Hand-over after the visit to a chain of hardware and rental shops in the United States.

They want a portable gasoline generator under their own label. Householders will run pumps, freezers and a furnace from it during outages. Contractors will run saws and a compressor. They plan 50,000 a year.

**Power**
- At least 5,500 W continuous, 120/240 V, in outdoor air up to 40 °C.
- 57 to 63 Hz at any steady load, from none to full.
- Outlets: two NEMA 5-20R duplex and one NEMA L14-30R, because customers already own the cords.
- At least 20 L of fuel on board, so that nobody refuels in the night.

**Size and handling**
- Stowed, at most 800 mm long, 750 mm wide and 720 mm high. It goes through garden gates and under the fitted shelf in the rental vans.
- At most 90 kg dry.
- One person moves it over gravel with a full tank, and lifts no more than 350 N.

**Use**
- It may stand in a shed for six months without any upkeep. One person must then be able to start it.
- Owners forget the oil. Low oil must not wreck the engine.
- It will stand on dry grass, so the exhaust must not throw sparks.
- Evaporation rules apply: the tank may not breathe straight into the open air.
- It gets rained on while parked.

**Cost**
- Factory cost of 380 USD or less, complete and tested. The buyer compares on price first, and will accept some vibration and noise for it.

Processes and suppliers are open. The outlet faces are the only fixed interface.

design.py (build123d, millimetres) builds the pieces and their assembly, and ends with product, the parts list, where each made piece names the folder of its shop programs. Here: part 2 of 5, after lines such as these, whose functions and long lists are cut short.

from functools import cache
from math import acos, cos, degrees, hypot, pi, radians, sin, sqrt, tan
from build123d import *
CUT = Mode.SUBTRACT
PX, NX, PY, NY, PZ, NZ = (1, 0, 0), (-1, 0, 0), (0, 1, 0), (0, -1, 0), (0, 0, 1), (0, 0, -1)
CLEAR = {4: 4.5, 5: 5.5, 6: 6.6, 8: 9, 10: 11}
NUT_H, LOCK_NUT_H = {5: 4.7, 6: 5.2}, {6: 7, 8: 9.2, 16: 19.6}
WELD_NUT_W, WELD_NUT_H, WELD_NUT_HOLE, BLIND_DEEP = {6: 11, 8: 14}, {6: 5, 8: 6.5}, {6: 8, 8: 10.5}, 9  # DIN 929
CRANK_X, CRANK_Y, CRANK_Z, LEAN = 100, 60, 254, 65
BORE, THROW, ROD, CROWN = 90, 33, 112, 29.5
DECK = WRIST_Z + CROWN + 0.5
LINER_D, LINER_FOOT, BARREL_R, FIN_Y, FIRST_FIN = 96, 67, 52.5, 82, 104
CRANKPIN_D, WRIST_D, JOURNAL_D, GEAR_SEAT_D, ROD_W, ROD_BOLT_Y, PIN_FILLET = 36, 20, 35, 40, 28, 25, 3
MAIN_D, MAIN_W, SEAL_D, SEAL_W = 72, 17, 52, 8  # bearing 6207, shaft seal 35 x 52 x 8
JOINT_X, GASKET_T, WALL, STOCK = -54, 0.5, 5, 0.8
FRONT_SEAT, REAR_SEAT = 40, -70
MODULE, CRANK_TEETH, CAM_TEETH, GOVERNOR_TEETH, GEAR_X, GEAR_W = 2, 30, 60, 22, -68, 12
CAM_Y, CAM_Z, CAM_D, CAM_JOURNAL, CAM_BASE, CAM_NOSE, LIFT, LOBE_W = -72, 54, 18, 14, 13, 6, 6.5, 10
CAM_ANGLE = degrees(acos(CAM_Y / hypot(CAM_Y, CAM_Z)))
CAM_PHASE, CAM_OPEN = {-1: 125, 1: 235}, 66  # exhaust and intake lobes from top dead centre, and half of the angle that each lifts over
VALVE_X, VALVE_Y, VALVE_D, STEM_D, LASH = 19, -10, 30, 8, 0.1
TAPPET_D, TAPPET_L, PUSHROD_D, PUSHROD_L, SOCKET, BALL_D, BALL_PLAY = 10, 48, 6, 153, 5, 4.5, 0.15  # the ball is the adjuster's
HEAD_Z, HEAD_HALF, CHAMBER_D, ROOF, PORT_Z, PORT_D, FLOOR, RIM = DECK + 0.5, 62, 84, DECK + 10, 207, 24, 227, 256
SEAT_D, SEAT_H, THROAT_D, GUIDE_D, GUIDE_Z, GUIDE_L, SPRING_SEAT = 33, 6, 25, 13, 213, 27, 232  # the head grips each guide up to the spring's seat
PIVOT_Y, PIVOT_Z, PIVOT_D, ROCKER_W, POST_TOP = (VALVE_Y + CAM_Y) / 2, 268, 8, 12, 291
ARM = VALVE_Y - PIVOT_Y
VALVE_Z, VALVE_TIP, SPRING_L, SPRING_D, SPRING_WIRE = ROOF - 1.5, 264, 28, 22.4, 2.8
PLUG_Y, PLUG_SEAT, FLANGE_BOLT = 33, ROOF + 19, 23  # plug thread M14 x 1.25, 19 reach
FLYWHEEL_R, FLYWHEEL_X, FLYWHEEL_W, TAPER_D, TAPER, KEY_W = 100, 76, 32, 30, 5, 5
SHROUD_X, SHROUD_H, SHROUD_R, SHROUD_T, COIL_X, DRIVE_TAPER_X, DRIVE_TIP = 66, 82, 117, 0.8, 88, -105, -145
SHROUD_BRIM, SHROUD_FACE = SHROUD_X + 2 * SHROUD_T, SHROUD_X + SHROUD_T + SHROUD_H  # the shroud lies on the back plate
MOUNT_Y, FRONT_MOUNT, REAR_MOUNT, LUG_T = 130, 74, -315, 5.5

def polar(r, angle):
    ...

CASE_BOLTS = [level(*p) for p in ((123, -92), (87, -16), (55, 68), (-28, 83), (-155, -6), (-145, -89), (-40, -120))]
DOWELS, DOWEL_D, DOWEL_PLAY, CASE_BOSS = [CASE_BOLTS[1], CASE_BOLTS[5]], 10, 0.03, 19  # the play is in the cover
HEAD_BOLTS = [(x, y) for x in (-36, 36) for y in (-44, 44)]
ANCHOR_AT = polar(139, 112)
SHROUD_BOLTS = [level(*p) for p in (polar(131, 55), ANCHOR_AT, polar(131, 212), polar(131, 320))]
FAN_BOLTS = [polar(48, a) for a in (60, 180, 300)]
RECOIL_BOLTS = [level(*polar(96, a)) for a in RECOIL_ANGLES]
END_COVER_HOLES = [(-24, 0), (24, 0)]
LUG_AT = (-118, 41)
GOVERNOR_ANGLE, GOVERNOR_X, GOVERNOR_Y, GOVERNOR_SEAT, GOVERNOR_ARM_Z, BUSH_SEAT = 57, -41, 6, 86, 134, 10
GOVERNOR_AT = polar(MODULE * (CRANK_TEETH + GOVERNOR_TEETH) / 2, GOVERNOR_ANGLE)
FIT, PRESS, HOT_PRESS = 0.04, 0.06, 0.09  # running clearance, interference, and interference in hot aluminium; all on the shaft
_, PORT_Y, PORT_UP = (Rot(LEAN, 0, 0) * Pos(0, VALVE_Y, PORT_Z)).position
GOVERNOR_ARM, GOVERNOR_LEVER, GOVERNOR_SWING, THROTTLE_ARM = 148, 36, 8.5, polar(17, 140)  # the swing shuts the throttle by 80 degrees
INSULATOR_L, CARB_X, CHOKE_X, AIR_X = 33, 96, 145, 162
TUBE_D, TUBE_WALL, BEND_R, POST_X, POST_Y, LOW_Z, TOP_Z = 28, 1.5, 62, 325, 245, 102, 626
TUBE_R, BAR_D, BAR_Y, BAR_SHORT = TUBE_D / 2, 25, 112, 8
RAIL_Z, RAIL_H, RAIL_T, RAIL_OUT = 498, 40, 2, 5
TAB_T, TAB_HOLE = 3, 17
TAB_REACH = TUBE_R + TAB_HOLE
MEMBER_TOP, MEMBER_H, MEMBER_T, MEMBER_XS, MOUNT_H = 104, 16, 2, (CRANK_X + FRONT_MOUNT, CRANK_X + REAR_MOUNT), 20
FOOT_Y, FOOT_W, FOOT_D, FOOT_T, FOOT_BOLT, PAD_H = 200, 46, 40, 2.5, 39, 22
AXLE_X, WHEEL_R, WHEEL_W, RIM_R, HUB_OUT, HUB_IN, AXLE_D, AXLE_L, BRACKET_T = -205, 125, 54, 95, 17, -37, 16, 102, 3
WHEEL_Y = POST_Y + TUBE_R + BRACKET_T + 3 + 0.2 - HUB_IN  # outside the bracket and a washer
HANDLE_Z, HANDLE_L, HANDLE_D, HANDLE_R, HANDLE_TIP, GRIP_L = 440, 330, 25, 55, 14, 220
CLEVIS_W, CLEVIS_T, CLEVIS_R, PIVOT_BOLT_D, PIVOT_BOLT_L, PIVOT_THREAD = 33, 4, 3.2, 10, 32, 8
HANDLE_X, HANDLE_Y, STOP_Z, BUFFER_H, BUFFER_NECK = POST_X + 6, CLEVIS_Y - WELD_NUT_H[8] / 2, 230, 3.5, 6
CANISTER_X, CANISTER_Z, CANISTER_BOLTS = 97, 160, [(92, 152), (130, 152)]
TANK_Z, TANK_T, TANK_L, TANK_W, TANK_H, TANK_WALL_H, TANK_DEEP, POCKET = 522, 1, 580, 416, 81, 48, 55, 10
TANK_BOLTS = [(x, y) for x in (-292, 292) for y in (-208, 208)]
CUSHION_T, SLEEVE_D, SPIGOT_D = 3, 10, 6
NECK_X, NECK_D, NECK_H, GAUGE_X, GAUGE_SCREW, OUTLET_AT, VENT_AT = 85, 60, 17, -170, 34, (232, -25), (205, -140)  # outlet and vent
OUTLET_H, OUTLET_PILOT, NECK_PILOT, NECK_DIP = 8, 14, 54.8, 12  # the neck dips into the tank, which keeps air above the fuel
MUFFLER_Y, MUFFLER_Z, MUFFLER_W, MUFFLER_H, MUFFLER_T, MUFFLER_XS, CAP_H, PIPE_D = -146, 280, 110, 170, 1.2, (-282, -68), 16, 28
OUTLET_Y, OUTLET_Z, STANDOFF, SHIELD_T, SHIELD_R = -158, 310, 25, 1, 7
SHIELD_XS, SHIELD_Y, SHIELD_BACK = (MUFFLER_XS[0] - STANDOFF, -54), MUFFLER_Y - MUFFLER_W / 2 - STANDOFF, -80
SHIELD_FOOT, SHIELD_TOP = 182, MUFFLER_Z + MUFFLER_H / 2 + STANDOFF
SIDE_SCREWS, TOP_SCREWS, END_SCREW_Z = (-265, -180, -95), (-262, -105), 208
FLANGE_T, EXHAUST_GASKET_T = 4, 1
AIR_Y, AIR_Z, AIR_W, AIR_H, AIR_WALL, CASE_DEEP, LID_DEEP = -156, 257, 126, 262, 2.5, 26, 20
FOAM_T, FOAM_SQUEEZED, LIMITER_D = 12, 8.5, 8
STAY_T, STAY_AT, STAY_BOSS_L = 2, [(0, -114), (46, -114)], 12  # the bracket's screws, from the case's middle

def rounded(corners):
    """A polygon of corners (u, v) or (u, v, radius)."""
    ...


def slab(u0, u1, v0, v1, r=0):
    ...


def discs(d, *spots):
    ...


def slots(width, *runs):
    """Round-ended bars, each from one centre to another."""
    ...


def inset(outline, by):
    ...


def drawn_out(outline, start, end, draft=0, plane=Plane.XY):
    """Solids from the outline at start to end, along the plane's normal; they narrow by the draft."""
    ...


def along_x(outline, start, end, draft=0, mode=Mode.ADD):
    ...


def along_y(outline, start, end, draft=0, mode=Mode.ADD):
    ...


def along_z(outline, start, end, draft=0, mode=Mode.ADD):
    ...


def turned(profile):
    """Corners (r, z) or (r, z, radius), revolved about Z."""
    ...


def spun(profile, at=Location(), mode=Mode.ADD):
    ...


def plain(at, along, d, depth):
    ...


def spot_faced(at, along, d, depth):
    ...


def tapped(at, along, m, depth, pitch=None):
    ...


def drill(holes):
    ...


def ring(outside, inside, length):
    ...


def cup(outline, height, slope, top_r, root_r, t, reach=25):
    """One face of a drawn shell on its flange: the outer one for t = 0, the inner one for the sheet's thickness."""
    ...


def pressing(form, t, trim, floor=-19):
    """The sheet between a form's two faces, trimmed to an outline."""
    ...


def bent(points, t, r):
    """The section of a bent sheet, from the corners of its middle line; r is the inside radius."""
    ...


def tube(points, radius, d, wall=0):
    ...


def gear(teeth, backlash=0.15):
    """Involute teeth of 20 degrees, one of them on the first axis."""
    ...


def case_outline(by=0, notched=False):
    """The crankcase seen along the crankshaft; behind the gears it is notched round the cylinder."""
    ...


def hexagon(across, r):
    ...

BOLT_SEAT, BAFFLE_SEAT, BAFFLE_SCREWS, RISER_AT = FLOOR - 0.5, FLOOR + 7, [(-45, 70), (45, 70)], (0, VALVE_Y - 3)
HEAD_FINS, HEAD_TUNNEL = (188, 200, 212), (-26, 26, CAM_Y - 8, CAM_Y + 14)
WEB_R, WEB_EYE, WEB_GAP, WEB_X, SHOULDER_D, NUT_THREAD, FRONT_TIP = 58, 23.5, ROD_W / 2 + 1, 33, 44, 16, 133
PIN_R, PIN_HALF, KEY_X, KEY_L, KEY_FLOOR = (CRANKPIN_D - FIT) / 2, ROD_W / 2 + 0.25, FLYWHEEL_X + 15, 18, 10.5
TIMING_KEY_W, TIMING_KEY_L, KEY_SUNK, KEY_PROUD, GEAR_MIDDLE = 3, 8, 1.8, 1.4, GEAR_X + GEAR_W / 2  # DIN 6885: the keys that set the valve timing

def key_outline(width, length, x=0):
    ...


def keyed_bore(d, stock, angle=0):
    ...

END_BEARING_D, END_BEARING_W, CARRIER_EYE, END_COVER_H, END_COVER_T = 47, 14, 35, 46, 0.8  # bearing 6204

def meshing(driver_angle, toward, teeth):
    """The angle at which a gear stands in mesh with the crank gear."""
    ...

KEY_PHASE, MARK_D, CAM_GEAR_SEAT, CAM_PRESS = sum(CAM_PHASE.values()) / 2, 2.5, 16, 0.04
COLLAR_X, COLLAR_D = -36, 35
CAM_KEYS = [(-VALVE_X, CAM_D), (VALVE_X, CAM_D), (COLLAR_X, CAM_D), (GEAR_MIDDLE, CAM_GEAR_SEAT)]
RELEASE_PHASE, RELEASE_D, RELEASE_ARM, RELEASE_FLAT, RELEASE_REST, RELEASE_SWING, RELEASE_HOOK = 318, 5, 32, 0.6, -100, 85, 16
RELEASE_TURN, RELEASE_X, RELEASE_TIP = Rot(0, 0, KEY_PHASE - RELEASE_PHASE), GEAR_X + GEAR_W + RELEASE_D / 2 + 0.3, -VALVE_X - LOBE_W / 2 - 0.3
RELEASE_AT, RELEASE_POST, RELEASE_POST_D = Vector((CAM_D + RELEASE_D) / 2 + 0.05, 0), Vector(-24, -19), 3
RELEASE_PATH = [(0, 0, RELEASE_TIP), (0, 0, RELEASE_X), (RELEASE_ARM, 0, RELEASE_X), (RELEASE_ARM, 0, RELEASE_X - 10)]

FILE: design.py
RELEASE_HOLES, RELEASE_FLAT_L = [plain((RELEASE_HOOK, 0, RELEASE_X + RELEASE_D / 2), NZ, 1.5, RELEASE_D + 1)], 6.5
RELEASE_SPRING_D, RELEASE_WIRE, RELEASE_STRETCH = 4.2, 0.3, 6.5
RELEASE_PULL = RELEASE_AT + Vector(polar(RELEASE_HOOK, RELEASE_REST)) - RELEASE_POST
RELEASE_SPRING_L = round(RELEASE_PULL.length - (RELEASE_D + RELEASE_POST_D) / 2, 1)


def make_crank_gear(stock=0):
    with BuildPart() as p:
        along_z(gear(CRANK_TEETH) - keyed_bore(GEAR_SEAT_D, stock, 90 - CAM_ANGLE) - discs(MARK_D, (24, 0)), 0, GEAR_W)
    return p.part


def make_cam_gear(stock=0):
    """The ends of its curved slot stop the release lever."""
    turn, short = KEY_PHASE - 90, degrees(1.5 / RELEASE_ARM)
    with BuildPart() as p:
        with BuildSketch():
            add(gear(CAM_TEETH), rotation=turn + meshing(CAM_ANGLE, CAM_ANGLE, CAM_TEETH))
            add(keyed_bore(CAM_GEAR_SEAT, stock) + discs(MARK_D, polar(53.5, turn + CAM_ANGLE + 180)) + discs(20, *[polar(35, a) for a in range(-125, 120, 60)]), mode=CUT)
            with Locations(RELEASE_TURN):
                add(discs(RELEASE_POST_D, RELEASE_POST), mode=CUT)
                SlotArc(Edge.make_circle(RELEASE_ARM, Plane(RELEASE_AT), RELEASE_REST + short, RELEASE_REST + RELEASE_SWING - short), RELEASE_D + 3, mode=CUT)
        extrude(amount=GEAR_W)
    return p.part


def camshaft_seats():
    """Diameter, start and end of each seat, from the rear."""
    rear, front, lobe = REAR_SEAT + 0.2, FRONT_SEAT - 0.2, VALVE_X - LOBE_W / 2
    return [(CAM_JOURNAL - FIT, rear - 14, rear), (CAM_GEAR_SEAT + CAM_PRESS, rear, GEAR_X + GEAR_W), (CAM_D + CAM_PRESS, COLLAR_X - LOBE_W / 2, -lobe),
            (CAM_D + CAM_PRESS, lobe, lobe + LOBE_W), (CAM_JOURNAL - FIT, front, front + 16)]


def camshaft_profile(stock=0):
    """Gear and lobes are pressed on from the ends, up to shoulders; cones lead the lobes onto their seats."""
    rear, wheel, exhaust, intake, front = [[((d + stock) / 2, start), ((d + stock) / 2, end)] for d, start, end in camshaft_seats()]
    shank, collar = CAM_D / 2 - 0.3, CAM_D / 2 + 1.2
    return [(0, rear[0][1]), *rear, *wheel, (shank, wheel[1][1]), (shank, exhaust[0][1] - 1.5), *exhaust, (collar, exhaust[1][1]), (collar, intake[0][1]),
            *intake, (shank, intake[1][1] + 1.5), (shank, front[0][1]), *front, (0, front[1][1])]


def make_camshaft():
    with BuildPart() as p:
        spun(camshaft_profile())
        for z, d in CAM_KEYS:
            along_x(Rot(0, 0, 90) * key_outline(TIMING_KEY_W, TIMING_KEY_L, z), d / 2 - KEY_SUNK, CAM_D, mode=CUT)
    return p.part


def make_release_collar(stock=0):
    with BuildPart() as p:
        along_z(discs(COLLAR_D) - keyed_bore(CAM_D, stock) - RELEASE_TURN * slots(RELEASE_D + 0.3, ((0, 0), RELEASE_AT)), -LOBE_W / 2, LOBE_W / 2)
    return p.part


def make_release_lever():
    with BuildPart() as p:
        tube(RELEASE_PATH, RELEASE_D, RELEASE_D)
        along_z(slab(RELEASE_FLAT, 5, -5, 5), RELEASE_TIP, RELEASE_TIP - RELEASE_FLAT_L, mode=CUT)
        drill(RELEASE_HOLES)
    return p.part


def make_release_spring():
    return ring(RELEASE_SPRING_D, RELEASE_SPRING_D - 2 * RELEASE_WIRE, RELEASE_SPRING_L)


def make_cam_lobe(stock=0):
    """Base circle and nose, joined by convex flanks on which a flat tappet rises without a knock."""
    nose, step = CAM_BASE + LIFT - CAM_NOSE, CAM_BASE - CAM_NOSE
    back = (nose**2 - step**2) / 2 / (step - nose * cos(radians(CAM_OPEN)))
    foot, centre, flank = Vector(polar(CAM_BASE, CAM_OPEN)), Vector(polar(-back, CAM_OPEN)), back + CAM_BASE
    top = centre + (Vector(nose, 0) - centre).normalized() * flank
    with BuildPart() as p:
        with BuildSketch(Plane.XY.offset(-LOBE_W / 2)):
            with BuildLine():
                RadiusArc(foot, top, flank)
                ThreePointArc(top, (CAM_BASE + LIFT, 0), (top.X, -top.Y))
                RadiusArc((top.X, -top.Y), (foot.X, -foot.Y), flank)
                ThreePointArc((foot.X, -foot.Y), (-CAM_BASE, 0), foot)
            make_face()
            add(keyed_bore(CAM_D, stock, CAM_PHASE[-1] - KEY_PHASE), mode=CUT)  # turned over, it is the intake's lobe
        extrude(amount=LOBE_W, dir=PZ)
    return p.part


def tappet_section(stock=0):
    stem, socket = (TAPPET_D - FIT + stock) / 2, PUSHROD_D / 2 + BALL_PLAY
    with BuildSketch() as s:
        add(rounded([(0, -stock / 2), (11, -stock / 2), (11, 3), (stem, 4.5), (stem, TAPPET_L), (0, TAPPET_L)]))
        add(slots(2 * socket, ((0, TAPPET_L - SOCKET + socket), (0, TAPPET_L + SOCKET))), mode=CUT)
    return s.sketch


def make_tappet():
    with BuildPart() as p:
        revolve(Plane.XZ * tappet_section(), Axis.Z)
    return p.part


PUSHROD_Z, ROD_CUP_D, ROD_CUP_DEEP = CAM_Z + CAM_BASE + TAPPET_L - SOCKET, 8, 1.8


def pushrod_section():
    """Its ball end stands in the tappet's socket, and its cup takes the ball of the adjuster."""
    r, seat, top = PUSHROD_D / 2, BALL_D / 2 + BALL_PLAY, PUSHROD_L + ROD_CUP_DEEP
    with BuildSketch() as s:
        with BuildLine():
            RadiusArc((0, 0), (r, r), -r)
            Polyline((r, r), (r, top - 6), (ROD_CUP_D / 2, top - 3), (ROD_CUP_D / 2, top), (0, top), (0, 0))
        make_face()
        add(discs(2 * seat, (0, PUSHROD_L + seat)), mode=CUT)
    return s.sketch


def make_pushrod():
    with BuildPart() as p:
        revolve(Plane.XZ * pushrod_section(), Axis.Z)
    return p.part


ROCKER_TOP, ROCKER_HOLES = 6, [tapped((0, -ARM, 6), NZ, 6, 10)]


def rocker_blank(stock=0):
    pad = VALVE_TIP + LASH - PIVOT_Z + 5
    with BuildPart() as p:
        arms = rounded([(-ARM - 6, -1, 2), (-14, -1), (0, -7), (ARM - 3, pad - 3), (ARM, ROCKER_TOP), (-ARM - 6, ROCKER_TOP, 2)])
        along_x(arms + discs(17) + discs(10, (ARM, pad)) - discs(PIVOT_D - stock), -ROCKER_W / 2, ROCKER_W / 2)
    return p.part


def make_rocker():
    with BuildPart() as p:
        add(rocker_blank())
        drill(ROCKER_HOLES)
    return p.part


SHAFT_CLIP, SHAFT_HALF, SHAFT_GROOVE, SHAFT_GROOVE_W = VALVE_X + ROCKER_W / 2 + 0.2, 29, 7, 0.95


def make_rocker_shaft():
    with BuildPart() as p:
        along_z(discs(PIVOT_D - FIT), -SHAFT_HALF, SHAFT_HALF)
        for s in (-1, 1):
            along_z(discs(10) - discs(SHAFT_GROOVE), s * SHAFT_CLIP, s * (SHAFT_CLIP + SHAFT_GROOVE_W), mode=CUT)
    return p.part


VALVE_L, KEEPER_Z, KEEPER_D, KEEPER_W, RETAINER_SPIGOT = VALVE_TIP - VALVE_Z, SPRING_SEAT + SPRING_L - 2, 6.6, 2.5, 16
KEEPER_GROOVE = (KEEPER_Z - VALVE_Z - 0.2, KEEPER_Z - VALVE_Z + KEEPER_W)  # the collets bear on its upper flank
KEEPER_CONE = [(6, 2), (5.2, -3.5)]  # the spring wedges two collets into the stem's groove
STEM_FIT, SEAT_CONE = 0.07, [(VALVE_D / 2, 0), (THROAT_D / 2, 2.5)]  # the guide closes a little as it is pressed in


def valve_profile(stock=0):
    stem, r = (STEM_D - STEM_FIT + stock) / 2, VALVE_D / 2
    return [(0, 0), (r, 0), (r, 1.5 + stock / 2), (THROAT_D / 2, 4 + stock / 2), (6.5, 6.5), (stem, 12), (stem, VALVE_L), (0, VALVE_L)]


def make_valve():
    with BuildPart() as p:
        spun(valve_profile())
        along_z(discs(10) - discs(KEEPER_D), *KEEPER_GROOVE, mode=CUT)
    return p.part


def led_in(d, start, end):
    """The outside of a piece that is pressed in with its end first."""
    return [(d / 2, start), (d / 2, end + (1.2 if start > end else -1.2)), (d / 2 - 0.3, end)]


SEAT_OUTSIDE, GUIDE_OUTSIDE = led_in(SEAT_D + HOT_PRESS, 0, SEAT_H), led_in(GUIDE_D + PRESS, GUIDE_L, 0)


def make_valve_seat():
    with BuildPart() as p:
        spun([SEAT_CONE[0], *SEAT_OUTSIDE, (THROAT_D / 2, SEAT_H), SEAT_CONE[1]])
    return p.part

def make_valve_guide():
    with BuildPart() as p:
        spun([(STEM_D / 2, GUIDE_L), *GUIDE_OUTSIDE, (STEM_D / 2, 0)])
    return p.part


def make_valve_spring():
    return ring(SPRING_D, SPRING_D - 2 * SPRING_WIRE, SPRING_L)


RETAINER_PROFILE = [(RETAINER_SPIGOT / 2, -4.5), (RETAINER_SPIGOT / 2, 0), (11.5, 0), (11.5, 2), *KEEPER_CONE]


def make_spring_retainer():
    with BuildPart() as p:
        spun([*RETAINER_PROFILE, (KEEPER_CONE[1][0], RETAINER_PROFILE[0][1])])
    return p.part


TRACK, MAGNET_ANGLE, MAGNET_Z = 12, -25, 22  # the spark comes 25 degrees before top dead centre
MAGNET_WAY = Vector(*polar(1, MAGNET_ANGLE))
MAGNET_AT = MAGNET_WAY * (FLYWHEEL_R - 5.4) + Vector(0, 0, MAGNET_Z)
FAN_HOLES = [tapped((*p, FLYWHEEL_W), NZ, 6, 12) for p in FAN_BOLTS]
CUP_PIN, CUP_PIN_D, CUP_PIN_L = (-20, 0), 5, 10  # the starter cup drives the flywheel by this pin
PIN_HOLES = [plain((*CUP_PIN, FLYWHEEL_W), NZ, CUP_PIN_D, CUP_PIN_L - 1)]
MAGNET_HOLES = [spot_faced(MAGNET_AT + MAGNET_WAY * 5.4, -MAGNET_WAY, 16.5, 5.4), tapped(MAGNET_AT, -MAGNET_WAY, 4, 8)]
KEYWAY_TOP, FLYWHEEL_BORE = KEY_FLOOR + KEY_W + 0.3, [(TAPER_D / 2, 0), (TAPER_D / 2 - FLYWHEEL_W / TAPER / 2, FLYWHEEL_W)]


def flywheel_casting():
    r, w = FLYWHEEL_R, FLYWHEEL_W
    with BuildPart() as p:
        spun([(0, 0), (26, 0, 3), (28, w - 10, 4), (74, w - 10, 4), (76, 0, 3), (r - 2.5, 0, 3), (r - 2, TRACK - 3), (r + 1.8, TRACK + 1), (r + 2.5, w + 2), (0, w + 2)])
    return p.part


def make_flywheel():
    with BuildPart() as p:
        add(flywheel_casting())
        along_z(discs(2 * FLYWHEEL_R), 0, FLYWHEEL_W, mode=Mode.INTERSECT)
        spun([(0, 0), *FLYWHEEL_BORE, (0, FLYWHEEL_W)], mode=CUT)
        along_z(slab(0, KEYWAY_TOP, -KEY_W / 2, KEY_W / 2), 0, FLYWHEEL_W, mode=CUT)
        drill(FAN_HOLES + PIN_HOLES + MAGNET_HOLES)
    return p.part


FAN_R, FAN_T, BLADES = 99, 3, 18


def make_fan():
    with BuildPart() as p:
        along_z(discs(2 * FAN_R), 0, FAN_T, 2)
        for k in range(BLADES):
            along_z(Rot(0, 0, 360 * k / BLADES) * slots(2.8, ((62, -12), (96, 0))), FAN_T, 30, 0.8)
        along_z(discs(76) + discs(CLEAR[6], *FAN_BOLTS), FAN_T, 0, 2, CUT)
    return p.part


# Engine: pressings, gaskets and governor
CUP_H, CUP_T, CUP_D, PAWL_WINDOW = 40, 1.5, 64, slab(-8, 8, 7, 19, 2)


def starter_cup_form(t):
    return cup(discs(CUP_D), CUP_H, 2, 6, 3, t)


def make_starter_cup():
    with BuildPart() as p:
        pressing(starter_cup_form, CUP_T, discs(CUP_D + 10))
        along_z(discs(NUT_THREAD + 0.5) + discs(CUP_PIN_D + 0.3, CUP_PIN), 0, CUP_H, mode=CUT)
        along_x(PAWL_WINDOW, -CUP_D, CUP_D, mode=CUT)
    return p.part


SHROUD_NOSE, INTAKE_D, HEAD_WINDOW = (55, 150), 140, (140, 170, 5, 24.5)  # the window in the nose feeds the head's duct


def shroud_outline():
    x, y = SHROUD_NOSE
    u, v = polar(SHROUD_R, 90 - degrees(acos(y / hypot(x, y))) - degrees(acos(SHROUD_R / hypot(x, y))))
    with BuildSketch() as s:
        with BuildLine():
            FilletPolyline((u, v), (x, y), (-x, y), (-u, v), radius=40)
            ThreePointArc((-u, v), (0, -SHROUD_R), (u, v))
        make_face()
    return s.sketch


def shroud_form(t):
    return cup(shroud_outline(), SHROUD_H - SHROUD_T, 3, 9, 3, t, 45)


def shroud_brim():
    return inset(shroud_outline(), -7) + slots(20, *[(Vector(b) * 0.8, b) for b in SHROUD_BOLTS])


def make_fan_shroud():
    with BuildPart() as p:
        pressing(shroud_form, SHROUD_T, shroud_brim())
        along_z(discs(INTAKE_D) + discs(CLEAR[6], *SHROUD_BOLTS) + discs(WELD_NUT_HOLE[6], *RECOIL_BOLTS), -5, SHROUD_H, mode=CUT)
        along_x(slab(*HEAD_WINDOW, 3), -SHROUD_R, SHROUD_R, mode=CUT)
    return p.part


LID_T, LID_GASKET, LID_SQUEEZED, DIMPLE, HOSE_D = 1.2, 5, 4, 2.5, 9
ROCKER_COVER_Z = RIM + LID_SQUEEZED + LID_T
ROCKER_COVER_H, BREATHER = POST_TOP + LID_T + DIMPLE - ROCKER_COVER_Z, (0, 16)
ROCKER_COVER_AF, ROCKER_COVER_SLOPE, BREATHER_SPIGOT = 98, 9, 10


def dimpled(form, d, top, deep, t):
    """A form with a round recess in its top."""
    with BuildPart() as p:
        add(form)
        lean = t * tan(radians(15))
        spun([(0, top - deep - t), (d / 2 + lean, top - deep - t, 2 + t), (d / 2 + lean + (deep + 1) / tan(radians(30)), top + 1 - t), (0, top + 1 - t)], mode=CUT)
        fillet(p.faces().filter_by(Plane.XY).sort_by(Axis.Z)[-1].inner_wires()[0].edges(), 3 - t)
    return p.part


def rocker_cover_form(t):
    return dimpled(cup(hexagon(ROCKER_COVER_AF, 22), ROCKER_COVER_H, ROCKER_COVER_SLOPE, 5, 2.5, t), 38, ROCKER_COVER_H, DIMPLE, t)


def make_rocker_cover():
    with BuildPart() as p:
        pressing(rocker_cover_form, LID_T, hexagon(112, 26))
        along_z(discs(CLEAR[6]), 0, ROCKER_COVER_H, mode=CUT)
        along_y(discs(GROMMET_D, BREATHER), 30, 60, mode=CUT)
    return p.part


def flat(outline, t):
    with BuildPart() as p:
        along_z(outline, 0, t)
    return p.part


def make_back_plate():
    """It shuts the shroud, but for the way to the cylinder's fins, which keep fingers out."""
    return flat(shroud_brim() - slab(-66, 66, 102, 200, 10) - discs(SEAL_D + 4) - discs(CLEAR[6], *SHROUD_BOLTS), SHROUD_T)


BAFFLE_Y, BAFFLE_T = FIN_Y + 2, 1


def make_air_baffle():
    """It keeps the air among the fins of barrel and head; the coil's leads pass through its notch."""
    y, z = BAFFLE_Y + BAFFLE_T / 2, BAFFLE_SEAT + BAFFLE_T / 2
    with BuildPart() as p:
        along_x(bent([(y, 104), (y, z), (60, z)], BAFFLE_T, 4), -58, HEAD_HALF - 1)
        along_y(slab(50, 70, 90, 146, 3), y - 1, y + 1, mode=CUT)
        along_z(discs(CLEAR[5], *BAFFLE_SCREWS), z - 1, z + 1, mode=CUT)
    return p.part


def make_rocker_cover_gasket():
    """Its lip finds it in the rocker box; its narrow bead gives under the cover."""
    with BuildPart() as p:
        along_z(hexagon(110, 23), 0, 2)
        along_z(hexagon(105.6, 22), 2, LID_GASKET, 2)
        along_z(hexagon(102.4, 20.4), LID_GASKET, 2, 2, CUT)
        along_z(hexagon(96.6, 16.8), 0, -2.5, 2)
        along_z(hexagon(92.6, 14.8), 2, -2.5, 1, CUT)
    return p.part


HEAD_GASKET_T, BEAD_H, BEAD_W = HEAD_Z - DECK, 0.3, 3


def gasket_tunnel(by):
    x0, x1, y0, y1 = HEAD_TUNNEL
    return slab(x0 - by, x1 + by, y0 - by, y1 + by, 7 + by)


def head_gasket_form(t):
    """A bead round the bore and one round the pushrod tunnel take the bolts' load; they are drawn free, and the head presses them flat."""
    with BuildPart() as p:
        for inner, outer in ((discs(BORE + 4), discs(BORE + 4 + 2 * BEAD_W)), (gasket_tunnel(1), gasket_tunnel(1 + BEAD_W))):
            along_z(outer, 0, BEAD_H, 75)
            along_z(inner, 0, BEAD_H, -75, CUT)
        along_z(slab(-80, 80, -110, 80), 0, -20)
        fillet([e for e in p.edges() if abs(e.center().X) < 60 and -100 < e.center().Y < 70 and e.bounding_box().size.Z < 0.01], 1.5)
    return Pos(0, 0, -t) * p.part


def make_head_gasket():
    with BuildPart() as p:
        pressing(head_gasket_form, HEAD_GASKET_T, slab(-52, 52, CAM_Y - 15, 56, 6))
        along_z(discs(BORE + 1) + discs(CLEAR[10], *HEAD_BOLTS) + gasket_tunnel(-0.5), -1, 1, mode=CUT)
    return p.part


def make_case_gasket():
    return flat(case_outline(-1) + discs(CASE_BOSS + 1, *CASE_BOLTS) - case_outline(WALL + 1.5) - discs(DOWEL_D + 0.2, *CASE_BOLTS), GASKET_T)


PORT_BOLTS, INTAKE_GASKET_T = [(-FLANGE_BOLT, 0), (FLANGE_BOLT, 0)], 0.6


def port_flange():
    return rounded([(-60, 0, 11), (0, -23, 30), (60, 0, 11), (0, 23, 30)])


def make_intake_gasket():
    return flat(port_flange() - discs(PORT_D) - discs(CLEAR[6], *PORT_BOLTS), INTAKE_GASKET_T)


def make_exhaust_gasket():
    return flat(port_flange() - discs(PORT_D) - discs(CLEAR[8], *PORT_BOLTS), EXHAUST_GASKET_T)


def make_exhaust_flange():
    return flat(port_flange() - discs(PIPE_D + 0.2) - discs(CLEAR[8], *PORT_BOLTS), FLANGE_T)


DUCT_WALL, DUCT_CORNERS = 3.4, [(BAFFLE_Y + 3, 150, 12), (BAFFLE_Y + 3, BAFFLE_SEAT, 10), (-96, BAFFLE_SEAT, 20), (-96, 180, 12), (-40, 118), (55, 118)]


def make_insulator():
    """Its wing is a duct: it takes the fan's air from the shroud's nose and turns it into the head's fins"""
    place, floor = Pos(-VALVE_Y, -PORT_Z), INSULATOR_L - 3
    duct, shroud, brim = place * rounded(DUCT_CORNERS), place * shroud_outline(), SHROUD_BRIM - HEAD_HALF - GASKET_T
    with BuildPart() as p:
        along_z(duct, INSULATOR_L, 0, 0.8)
        along_z(inset(duct, DUCT_WALL), floor, 0, -0.8, CUT)
        along_z(inset(shroud, -2), brim, INSULATOR_L, 3, CUT)
        along_z(inset(shroud, -12), 0, brim + 2, 3, CUT)
        along_z(port_flange(), floor, 0, 1)
        along_z(discs(PORT_D + 1) + discs(7.6, *PORT_BOLTS), INSULATOR_L, 0, 1, CUT)
    return p.part


HEAT_SHIELD_X, HEAT_SHIELD_T = -HEAD_HALF - EXHAUST_GASKET_T - FLANGE_T, 1


def make_heat_shield():
    x, top = HEAT_SHIELD_X - HEAT_SHIELD_T / 2, 258
    with BuildPart() as p:
        along_y(bent([(x, PORT_Z - 11), (x, top), (x - 32, top), (x - 56, top - 24)], HEAT_SHIELD_T, 3), VALVE_Y - 33, VALVE_Y + 60)
        along_x(slots(PIPE_D + 3, ((VALVE_Y, PORT_Z), (VALVE_Y, PORT_Z - 30))) + discs(CLEAR[8], *[(VALVE_Y + y, PORT_Z) for y, _ in PORT_BOLTS]), x - 2, x + 2, mode=CUT)
    return p.part


GOVERNOR_ROD, PADDLE, ROD_TOP, ROD_BEND, ROD_FLAT, ARM_T = 6, 30, GOVERNOR_ARM_Z + 9, 9, 2.2, 2
ROD_THREAD, LEVER_EDGE = 16, -1
BUSH_FOOT, BUSH_TOP = GOVERNOR_AT[1] + ROD_BEND - GOVERNOR_SEAT, GOVERNOR_ARM_Z - NUT_H[6] - 0.5 - GOVERNOR_SEAT
GOVERNOR_PATH = [(0, 0, ROD_TOP), (0, 0, GOVERNOR_AT[1]), (0, PADDLE, GOVERNOR_AT[1])]


def make_governor_shaft():
    with BuildPart() as p:
        tube(GOVERNOR_PATH, ROD_BEND, GOVERNOR_ROD)
        along_z(slab(ROD_FLAT, 5, -5, 5), GOVERNOR_ARM_Z, ROD_TOP, mode=CUT)
    return p.part


BUSH_D, BUSH_BORE = 14, GOVERNOR_ROD + 0.1


def make_governor_bush():
    """It carries the governor shaft from the crankcase up to the arm."""
    with BuildPart() as p:
        along_z(discs(BUSH_D), 0, BUSH_TOP)
        along_z(discs(BUSH_SEAT + PRESS), 0, BUSH_FOOT)
        along_z(discs(BUSH_BORE), BUSH_FOOT, BUSH_TOP, mode=CUT)
    return p.part


LINK_D, LINK_L = 2, GOVERNOR_Y - PORT_Y - THROTTLE_ARM[1]
ARM_HOLES = [plain((GOVERNOR_ARM, 0, ARM_T), NZ, LINK_D + 0.1, ARM_T + 1)]


def arm_blank():
    holes = (discs(6.1) - slab(ROD_FLAT + 0.05, 5, -5, 5)) + discs(3, (LEVER_EDGE - 5, -GOVERNOR_LEVER))
    lever = [(-13, -GOVERNOR_LEVER - 8, 4), (LEVER_EDGE, -GOVERNOR_LEVER - 8, 4), (LEVER_EDGE, -9, 4)]
    return flat(rounded([*lever, (GOVERNOR_ARM + 5, -5, 4), (GOVERNOR_ARM + 5, 5, 4), (-13, 9, 7)]) - holes, ARM_T)


def make_governor_arm():
    with BuildPart() as p:
        add(arm_blank())
        drill(ARM_HOLES)
    return p.part


LINK_PATH = [(0, 0, -4), (0, 0, ARM_T + LINK_D), (0, -LINK_L, ARM_T + LINK_D), (0, -LINK_L, -4)]  # it drops into both holes, and is clipped from below


def make_throttle_link():
    with BuildPart() as p:
        tube(LINK_PATH, LINK_D, LINK_D)
    return p.part


GOVERNOR_SPRING_D, GOVERNOR_WIRE, GOVERNOR_SPRING_L, GOVERNOR_STRETCH = 13, 1.3, 88, 42
SPRING_X, SPRING_AT = GOVERNOR_X + LEVER_EDGE, (GOVERNOR_Y - GOVERNOR_LEVER, GOVERNOR_ARM_Z + ARM_T / 2)
ANCHOR_T, EYE_D, EYE_BOLT_L = 3, 12, 35


def make_spring_anchor():
    screw = Vector(SPRING_AT) - Vector(ANCHOR_AT)
    return flat(slots(16, ((0, 0), screw)) - discs(CLEAR[6]) - discs(CLEAR[5], screw), ANCHOR_T)


def make_governor_spring():
    return ring(GOVERNOR_SPRING_D, GOVERNOR_SPRING_D - 2 * GOVERNOR_WIRE, GOVERNOR_SPRING_L)


# Air cleaner: its pieces are drawn about their own middle, Z along the crankshaft
INTAKE_AT = (CRANK_Y + PORT_Y - AIR_Y, CRANK_Z + PORT_UP - AIR_Z)
INTAKE_BOLTS = [Vector(INTAKE_AT) + Vector(polar(s * FLANGE_BOLT, LEAN)) for s in (-1, 1)]
BREATHER_AT, PURGE_AT, AIR_FLANGE, AIR_SPIGOT_L, RIDGE_H = (-32, 108), (-44, 88), 4, 12, 0.8


def tray(outline, depth, wall, flange, rim=3):
    """An open box on its rim at Z = 0."""
    with BuildPart() as p:
        along_z(outline, 0, depth, 2)
        fillet(p.edges().group_by(Axis.Z)[-1], 6)
        along_z(inset(outline, -flange), 0, rim, 2)
        with BuildPart(mode=CUT) as room:
            along_z(inset(outline, wall), 0, depth - wall, 2)
            fillet(room.edges().group_by(Axis.Z)[-1], 6 - wall)
    return p.part


def air_box(by=0):
    return slab(by - AIR_W / 2, AIR_W / 2 - by, by - AIR_H / 2, AIR_H / 2 - by, 16 - by)


def foam_frame(start, end):
    """Case and lid squeeze the foam's rim between two of these, so that no air passes by."""
    along_z(air_box(6), start, end, 0.8)
    along_z(air_box(8), end, start, 0.8, CUT)


def clip_ridges(way):
    """The lid's clips hook behind these."""
    y = AIR_H / 2 + AIR_FLANGE
    along_z(slab(-12, 12, y - 2.2, y - 0.2) + slab(-12, 12, 0.2 - y, 2.2 - y), 3 * way, (3 + RIDGE_H) * way, 5)


def make_air_case():
    with BuildPart() as p:
        add(tray(air_box(), CASE_DEEP, AIR_WALL, AIR_FLANGE), rotation=(180, 0, 0))
        clip_ridges(-1)
        along_z(air_box(-1.1) - air_box(0.9), 0, -1.5, 3, CUT)  # for the lid's tongue
        foam_frame(AIR_WALL - CASE_DEEP, -FOAM_SQUEEZED)
        along_z(slots(2, *[((x, -105), (x, 40)) for x in (-32, 0, 32)]), AIR_WALL - CASE_DEEP, -FOAM_SQUEEZED, 0.8)  # the foam lies on these ribs
        along_z(slab(-54, -8, -118, -52, 5), -CASE_DEEP, -CASE_DEEP - 0.6, 10)  # the raised panel on its back
        for at, d in ((BREATHER_AT, BREATHER_SPIGOT), (PURGE_AT, SPIGOT_D)):
            along_z(discs(d + 0.1, at), -CASE_DEEP, -CASE_DEEP - AIR_SPIGOT_L, 0.5)
            along_z(discs(d - 2.8, at), -CASE_DEEP - AIR_SPIGOT_L, AIR_WALL - CASE_DEEP, 0.5, CUT)
        along_z(discs(10, *STAY_AT), -CASE_DEEP, -CASE_DEEP - STAY_BOSS_L, 1)
        along_z(discs(3.3, *STAY_AT), -CASE_DEEP - STAY_BOSS_L, -CASE_DEEP, 0.5, CUT)
        along_z(discs(PORT_D, INTAKE_AT) + discs(LIMITER_D + 0.3, *INTAKE_BOLTS), AIR_WALL - CASE_DEEP, -CASE_DEEP, 1, CUT)
    return p.part


def make_air_lid():
    with BuildPart() as p:
        add(tray(air_box(), LID_DEEP, AIR_WALL, AIR_FLANGE))
        clip_ridges(1)
        along_z(air_box(-0.85) - air_box(0.65), 0, -1.2, 3)
        foam_frame(LID_DEEP - AIR_WALL, 0)
        along_z(slots(2, *[((x, -70), (x, 105)) for x in (-32, 0, 32)]), LID_DEEP - AIR_WALL, FOAM_T - FOAM_SQUEEZED - 1, 0.8)
        along_z(slots(6, *[((-36, y), (36, y)) for y in (-112, -100, -88)]), LID_DEEP, LID_DEEP - AIR_WALL, 2, CUT)  # air inlet
    return p.part


def make_air_filter():
    return flat(air_box(AIR_WALL), FOAM_T)


STAY_FOOT = Vector(MEMBER_XS[0], CRANK_Y - MOUNT_Y, MEMBER_TOP + MOUNT_H + LUG_T)
STAY_SCREWS = [Vector(CRANK_X + AIR_X - STAY_BOSS_L, AIR_Y + y, AIR_Z + z) for y, z in STAY_AT]


def make_air_bracket():
    """It lies under a mount's nut, on the crankcase's foot, and steadies the air cleaner's lower end. About that stud"""
    (x, far, z), (_, near, _) = [at - STAY_FOOT for at in STAY_SCREWS]
    with BuildPart() as p:
        along_y(bent([(-9, STAY_T / 2), (x - STAY_T / 2, STAY_T / 2), (x - STAY_T / 2, z + 8)], STAY_T, STAY_T), far - 8, 8)
        along_z(rounded([(-9, 8, 3), (-9, -16, 8), (x - 16, far - 8, 8), (x, far - 8), (x, near + 8), (x - 12, near + 8, 8), (14, 8, 8)]), 0, z + 8, mode=Mode.INTERSECT)
        along_z(discs(CLEAR[8]), 0, STAY_T, mode=CUT)
        along_x(slots(CLEAR[4], *[((y, z - 1), (y, z + 1)) for y in (far, near)]), x - STAY_T, x, mode=CUT)
    return p.part


# Alternator end cover
END_COVER_D, GROMMET_D, HARNESS_Z, END_VENT_W = 186, 20, 17, 8
END_VENTS = [((x, 10), (x, 28)) for x in range(-48, 49, 12)]  # air inlets underneath


def end_cover_form(t):
    return dimpled(cup(discs(END_COVER_D), END_COVER_H, 2, 12, 0, t), 140, END_COVER_H, 2, t)

def make_end_cover():
    with BuildPart() as p:
        pressing(end_cover_form, END_COVER_T, discs(2 * END_COVER_D), floor=0.4)
        along_z(discs(CLEAR[5], *END_COVER_HOLES), 0, END_COVER_H, mode=CUT)
        along_y(slots(END_VENT_W, *END_VENTS), -60, -100, mode=CUT)
        along_y(discs(GROMMET_D, (0, HARNESS_Z)), 60, 100, mode=CUT)
    return p.part


# Frame, wheels and handle
HOOP_PATH = [(0, -POST_Y, LOW_Z), (POST_X, -POST_Y, LOW_Z), (POST_X, -POST_Y, TOP_Z), (POST_X, POST_Y, TOP_Z), (POST_X, POST_Y, LOW_Z), (0, POST_Y, LOW_Z)]
HANDLE_PATH = [(0, -HANDLE_Y, HANDLE_TIP), (0, -HANDLE_Y, -HANDLE_L), (0, HANDLE_Y, -HANDLE_L), (0, HANDLE_Y, HANDLE_TIP)]


def make_hoop():
    with BuildPart() as p:
        tube(HOOP_PATH, BEND_R, TUBE_D, TUBE_WALL)
    return p.part


def make_top_bar():
    with BuildPart() as p:
        along_x(discs(BAR_D) - discs(BAR_D - 2 * TUBE_WALL), BAR_SHORT - POST_X, POST_X - BAR_SHORT)
        along_y(discs(TUBE_D, (-POST_X, 0), (POST_X, 0)), -BAR_D, BAR_D, mode=CUT)
    return p.part


def channel(top, bottom):
    edge = (RAIL_H - RAIL_T) / 2
    return bent([(top, edge), (RAIL_T / 2, edge), (RAIL_T / 2, -edge), (bottom, -edge)], RAIL_T, 2)


def make_side_rail():
    with BuildPart() as p:
        along_x(channel(54, 12), TUBE_R - POST_X, POST_X - TUBE_R)
        along_z(discs(WELD_NUT_HOLE[6], *[(x, POST_Y + RAIL_OUT - y) for x, y in TANK_BOLTS if y > 0]), 0, RAIL_H, mode=CUT)
    return p.part


def make_end_rail():
    with BuildPart() as p:
        along_x(channel(16, 12), TUBE_R + 1 - POST_Y, POST_Y - TUBE_R - 1)
        along_y(discs(7, *[(s * (POST_Y - TAB_REACH), 0) for s in (-1, 1)]), -1, 3, mode=CUT)
    return p.part


def hat(width, height, span, t):
    """A hat section, its brim on v = 0."""
    w = (width - t) / 2
    return bent([(-span / 2, t / 2), (-w, t / 2), (-w, height - t / 2), (w, height - t / 2), (w, t / 2), (span / 2, t / 2)], t, t)


def make_cross_member():
    with BuildPart() as p:
        along_x(hat(50, MEMBER_H, 104, MEMBER_T), TUBE_R - POST_Y, POST_Y - TUBE_R)
        along_z(discs(CLEAR[8], *[(CRANK_Y + s * MOUNT_Y, 0) for s in (-1, 1)], *[(x, y) for x in (-FOOT_Y, FOOT_Y) for y in (-FOOT_BOLT, FOOT_BOLT)]), 0, MEMBER_H, mode=CUT)
    return p.part


def make_foot():
    height = MEMBER_TOP - MEMBER_H - PAD_H
    with BuildPart() as p:
        along_x(hat(FOOT_W, height, 102, FOOT_T), -FOOT_D / 2, FOOT_D / 2)
        along_z(discs(CLEAR[8], (0, -FOOT_BOLT), (0, FOOT_BOLT)) + discs(CLEAR[6]), 0, height, mode=CUT)
    return p.part


PAD_WEB = 7


def make_foot_pad():
    with BuildPart() as p:
        along_z(slab(-FOOT_W / 2, FOOT_W / 2, -FOOT_D / 2, FOOT_D / 2, 3), 0, PAD_H, 1)
        along_z(discs(20), PAD_H, PAD_WEB, 2, CUT)
        along_z(discs(CLEAR[6]), PAD_WEB, 0, 1, CUT)
    return p.part


def clevis(inside, top, bottom, t, r):
    w = (inside + t) / 2
    return bent([(-w, bottom), (-w, top + t / 2), (w, top + t / 2), (w, bottom)], t, r)


AXLE_BRACKET_H = 19


def make_axle_bracket():
    with BuildPart() as p:
        along_x(clevis(TUBE_D, AXLE_BRACKET_H, MEMBER_TOP - WHEEL_R, BRACKET_T, BRACKET_T), -22, 22)
        along_y(discs(AXLE_D), -TUBE_D, TUBE_D, mode=CUT)
    return p.part


def make_handle_bracket():
    """The web between its cheeks stops the handle level."""
    with BuildPart() as p:
        along_x(clevis(CLEVIS_W, HANDLE_D / 2, -18, CLEVIS_T, CLEVIS_R), -18, 46)
        along_y(slab(-19, 13, HANDLE_D / 2 - CLEVIS_R, 20) + discs(WELD_NUT_HOLE[8]), -CLEVIS_W, CLEVIS_W, mode=CUT)
    return p.part


STOP_REACH = POST_Y - TUBE_R - HANDLE_Y


def make_handle_stop():
    """Its buffer keeps the folded handle off the air cleaner"""
    with BuildPart() as p:
        along_x(bent([(STOP_REACH + 11, BRACKET_T / 2), (BRACKET_T / 2, BRACKET_T / 2), (BRACKET_T / 2, 26)], BRACKET_T, BRACKET_T), -12, 12)
        along_z(discs(BUFFER_NECK, (0, STOP_REACH)), -1, 5, mode=CUT)
    return p.part


def make_handle():
    with BuildPart() as p:
        tube(HANDLE_PATH, HANDLE_R, HANDLE_D, TUBE_WALL)
        along_y(discs(PIVOT_BOLT_D + 0.2), -POST_Y, POST_Y, mode=CUT)
    return p.part


GRIP_D, GRIP_BORE = HANDLE_D + 8, HANDLE_D - 0.5


def make_grip():
    return ring(GRIP_D, GRIP_BORE, GRIP_L)


def make_frame_tab():
    return flat(rounded([(TAB_HOLE, -12, 1.5), (TAB_HOLE, 12, 1.5), (-11, 12, 6), (-11, -12, 6)]) - discs(WELD_NUT_HOLE[6]), TAB_T)


def make_canister_plate():
    middle, foot = sum(x for x, _ in CANISTER_BOLTS) / 2, LOW_Z + TUBE_R
    side = [(46, foot, 1.5), (46, foot + 5, 2), (36, foot + 14, 10), (36, 186, 8)]
    return flat(rounded([(middle + x, z, r) for x, z, r in side] + [(middle - x, z, r) for x, z, r in side[::-1]]) - discs(7, *CANISTER_BOLTS), BRACKET_T)


HUB_RIM, WINDOW_FLOOR, SPOKES = 23, -6, 5


def make_wheel_hub():
    """The ridge round its rim keeps the stretched tyre on."""
    window = rounded([(38, 0, 3), (69, -18, 4), (69, 18, 4)])
    rib = drawn_out(slab(10.5, RIM_R - 2, -1.3, 1.3), 16, -18, 0.7)[0] & turned([(0, -20), (RIM_R, -20), (RIM_R, 8.5), (78, 8.5), (74, 16.5), (30, 16.5), (27, 4.5), (0, 4.5)])
    with BuildPart() as p:
        spun([(8.15, -8), (8.45, HUB_IN), (11.6, HUB_IN), (12.4, 3), (28, 3), (31, 15), (73, 15), (77, 7), (RIM_R - 3.6, 7), (RIM_R - 3.1, -HUB_RIM), (RIM_R - 0.6, -HUB_RIM), (RIM_R, -3), (RIM_R + 2, 0),
              (RIM_R, 3), (RIM_R - 0.6, HUB_RIM), (RIM_R - 3, HUB_RIM), (RIM_R - 3.6, 10, 2), (79, 10, 2), (75, 18, 3), (28.5, 18, 3), (25.5, 6, 2), (13, 6), (12.5, HUB_OUT), (8.45, HUB_OUT)])
        for turn in (Rot(0, 0, 360 * k / SPOKES) for k in range(SPOKES)):
            along_z(turn * inset(window, -3.4), 16, WINDOW_FLOOR, 2)
            along_z(turn * window, 18, WINDOW_FLOOR, 1, CUT)
            add(Rot(0, 0, 180 / SPOKES) * turn * rib)
    return p.part


TREADS = 30


def make_tyre():
    half = WHEEL_W / 2
    with BuildPart() as p:
        spun([(RIM_R - 2.4, -half + 2), (RIM_R + 3, -half), (WHEEL_R - 1.5, -half, 7), (WHEEL_R, 0), (WHEEL_R - 1.5, half, 7), (RIM_R + 3, half), (RIM_R - 1.4, half - 2), (RIM_R - 1.8, 3), (RIM_R - 0.5, 0), (RIM_R - 2, -3)])
        groove = Plane.YZ.offset(WHEEL_R - 4).location * rounded([(-1, 2), (1, 2), (1.5, 9), (3.2, 13), (4, half + 1), (-4, half + 1), (-3.2, 13), (-1.5, 9)]).face()
        groove = Solid.extrude(groove, (6, 0, 0))
        add([Rot(0, 0, 180 * k / TREADS) * Rot(180 * k, 0, 0) * groove for k in range(2 * TREADS)], mode=CUT)
    return p.part


AXLE_PROFILE = [(0, 3), (10.5, 3), (12, 1.5), (12, 0), (AXLE_D / 2 - 0.1, 0), (AXLE_D / 2 - 0.1, 1.5 - AXLE_L), (AXLE_D / 2 - 1.5, -AXLE_L), (0, -AXLE_L)]
AXLE_HEAD_Y, CLIP_Y = WHEEL_Y + HUB_OUT + 0.2, POST_Y - TUBE_R - BRACKET_T - 2
AXLE_HOLES = [plain((0, AXLE_D / 2, CLIP_Y - AXLE_HEAD_Y), NY, 3.2, AXLE_D + 1)]


def make_axle_pin():
    with BuildPart() as p:
        spun(AXLE_PROFILE)
        drill(AXLE_HOLES)
    return p.part


# Tank
def tank_outline(by):
    x, y, cut = TANK_L / 2 - by, TANK_W / 2 - by, 34 - by * (2 - sqrt(2))
    return rounded([(x - cut, y), (x, y - cut), (x, cut - y), (x - cut, -y), (cut - x, -y), (-x, cut - y), (-x, y - cut), (cut - x, y)])


@cache
def tank_top_form(t):
    wall, shoulder = 4, 42
    knee = TANK_WALL_H * tan(radians(wall))
    with BuildPart() as p:
        along_z(tank_outline(t / cos(radians(wall)) - t * tan(radians(wall))), -t, TANK_H, wall)
        along_z(tank_outline(knee - (TANK_WALL_H + t) * tan(radians(shoulder)) + t / cos(radians(shoulder))), -t, TANK_H - t, shoulder, Mode.INTERSECT)
        fillet([e for e in p.edges() if e.center().Z > 1], 12 - t)
        # Scoops in the four sides, and pockets for the gauge and the cap
        x, y, lean = TANK_L / 2, TANK_W / 2, tan(radians(20))
        scoops = [(slab(-185, 185, s * (y - 9), s * (y + 40), 12), 22) for s in (-1, 1)] + [(slab(s * (x - 9), s * (x + 40), -105, 105, 12), 14) for s in (-1, 1)]
        for outline, floor in scoops + [(slab(-225, -55, -75, 75, 25), TANK_H - POCKET), (slab(20, 225, -75, 75, 25), TANK_H - POCKET)]:
            scoop = drawn_out(inset(outline, t * lean - t / cos(radians(20))), floor - t, TANK_H + 5, -20)[0]
            add(scoop.fillet(4 + t, scoop.edges().group_by(Axis.Z)[0]), mode=CUT)
        along_z(slab(-x - 60, x + 60, -y - 60, y + 60), -t, -20)
        fillet(p.faces().filter_by(Plane.XY).sort_by(Axis.Z)[1].inner_wires()[0].edges(), 4 + t)
    return p.part


def tank_flange():
    return slab(-TANK_L / 2 - 16, TANK_L / 2 + 16, -TANK_W / 2 - 14, TANK_W / 2 + 14, 14)


TANK_TOP_HOLES = {SLEEVE_D + 1: TANK_BOLTS, NECK_PILOT + 0.2: [(NECK_X, 0)], 36: [(GAUGE_X, 0)], CLEAR[6]: [(GAUGE_X, -GAUGE_SCREW), (GAUGE_X, GAUGE_SCREW)]}
TANK_BOTTOM_HOLES = {SLEEVE_D + 1: TANK_BOLTS, OUTLET_PILOT + 0.2: [(OUTLET_AT[0], -OUTLET_AT[1])], SPIGOT_D + 0.1: [(VENT_AT[0], -VENT_AT[1])]}


def make_tank_top():
    with BuildPart() as p:
        pressing(tank_top_form, TANK_T, tank_flange())
        for d, spots in TANK_TOP_HOLES.items():
            along_z(discs(d, *spots), -5, TANK_H, mode=CUT)
    return p.part


def tank_bottom_form(t):
    return cup(slab(-270, 270, -186, 186, 50), TANK_DEEP, 8, 18, 5, t, 80)


def make_tank_bottom():
    with BuildPart() as p:
        pressing(tank_bottom_form, TANK_T, tank_flange())
        for d, spots in TANK_BOTTOM_HOLES.items():
            along_z(discs(d, *spots), -5, TANK_DEEP, mode=CUT)
    return p.part


NECK_BORE, NECK_PITCH, VENT_L = NECK_D - 8, 2, 132
NECK_PROFILE = [(NECK_D / 2 - 1.2, NECK_H), (NECK_D / 2, NECK_H - 1.2), (NECK_D / 2, 7), (NECK_D / 2 - 1.5, 7), (NECK_D / 2 - 1.5, 0), (NECK_PILOT / 2, 0), (NECK_PILOT / 2, -NECK_DIP)]


def make_filler_neck():
    with BuildPart() as p:
        spun([(NECK_BORE / 2, NECK_H), *NECK_PROFILE, (NECK_BORE / 2, -NECK_DIP)])
    return p.part


OUTLET_PROFILE = [(0, 0), (10, 0), (10, OUTLET_H), (OUTLET_PILOT / 2, OUTLET_H), (OUTLET_PILOT / 2, OUTLET_H + TANK_T), (0, OUTLET_H + TANK_T)]
OUTLET_THREAD = [tapped((0, 0, 0), PZ, 10, OUTLET_H + 5)]


def make_outlet_nut():
    """The fuel valve's boss: its pilot stands in the tank's floor, and it is welded all round, fuel tight"""
    with BuildPart() as p:
        spun(OUTLET_PROFILE)
        drill(OUTLET_THREAD)
    return p.part


def make_vent_pipe():
    return ring(SPIGOT_D, SPIGOT_D - 2, VENT_L)


# Muffler
def muffler_outline(by=0):
    straight = (MUFFLER_H - MUFFLER_W) / 2
    return slots(MUFFLER_W - 2 * by, ((0, -straight), (0, straight)))


SHELL_XS, SEAM_Z, SEAM_GAP = (MUFFLER_XS[0] + 6, MUFFLER_XS[1] - 6), -20, 0.2


def make_muffler_shell():
    with BuildPart() as p:
        along_x(muffler_outline() - muffler_outline(MUFFLER_T) - slab(0, MUFFLER_W, SEAM_Z - SEAM_GAP / 2, SEAM_Z + SEAM_GAP / 2), *SHELL_XS)
    return p.part


def muffler_cap_form(t):
    return cup(muffler_outline(MUFFLER_T + 0.05), CAP_H + 1, 0, 5, 0, t)


INLET_HOLES = {PIPE_D + 0.2: [(CRANK_Y + PORT_Y - MUFFLER_Y, CRANK_Z + PORT_UP - MUFFLER_Z)]}
OUTLET_HOLES = {PIPE_D + 0.2: [(MUFFLER_Y - OUTLET_Y, OUTLET_Z - MUFFLER_Z)]}
BAFFLE_HOLES = {12: [(0, -45), *[Vector(0, -45) + Vector(polar(20, a)) for a in range(0, 360, 60)]]}


def muffler_cap(holes):
    with BuildPart() as p:
        pressing(muffler_cap_form, MUFFLER_T, discs(300), floor=1)
        for d, spots in holes.items():
            along_z(discs(d, *spots), 0, CAP_H + 2, mode=CUT)
    return p.part


def make_inlet_cap():
    return muffler_cap(INLET_HOLES)


def make_outlet_cap():
    return muffler_cap(OUTLET_HOLES)


def make_baffle():
    return muffler_cap(BAFFLE_HOLES)


EXHAUST_L, TAIL_L, ARRESTOR_SCREW = 160, 60, 12
TAIL_HOLES = [plain((0, PIPE_D / 2, ARRESTOR_SCREW), NY, 3.3, 3)]


def make_exhaust_pipe():
    return ring(PIPE_D, PIPE_D - 2 * TUBE_WALL, EXHAUST_L)


def make_tail_pipe():
    with BuildPart() as p:
        add(ring(PIPE_D, PIPE_D - 2 * TUBE_WALL, TAIL_L))
        drill(TAIL_HOLES)
    return p.part


def make_muffler_bracket():
    """A long flat strap: it bears the muffler edgewise, and gives as the hot exhaust grows by 1.2 along X. About its bolt"""
    y, z = MUFFLER_Y - CRANK_Y - LUG_AT[0], MUFFLER_Z - CRANK_Z - LUG_AT[1]
    strap = rounded([(11, 11, 10), (-28, 11, 20), (-28, -83, 6), (-76, -83), (-64, -115, 4), (-4, -98, 30), (-4, -25, 10), (11, -11, 10)])
    return flat(strap - Pos(y, z) * muffler_outline() - discs(CLEAR[8]), BRACKET_T)


def make_muffler_shield():
    y, z, middle = SHIELD_Y - SHIELD_T / 2, SHIELD_TOP + SHIELD_T / 2, SIDE_SCREWS[1]
    rows = [MUFFLER_Z + 34 + 18 * k for k in range(4)] + [MUFFLER_Z - 30 - 18 * k for k in range(4)]
    with BuildPart() as p:
        along_x(bent([(y, SHIELD_FOOT), (y, z), (SHIELD_BACK, z), (SHIELD_BACK, z - 26)], SHIELD_T, SHIELD_R), *SHIELD_XS)
        along_y(slots(9, *[((middle + s * 20, h), (middle + s * 104, h)) for s in (-1, 1) for h in rows]) + discs(7, *[(x, MUFFLER_Z) for x in SIDE_SCREWS]), y - 2, y + 2, mode=CUT)
        along_z(discs(7, *[(x, MUFFLER_Y) for x in TOP_SCREWS]), z - 2, z + 2, mode=CUT)
    return p.part
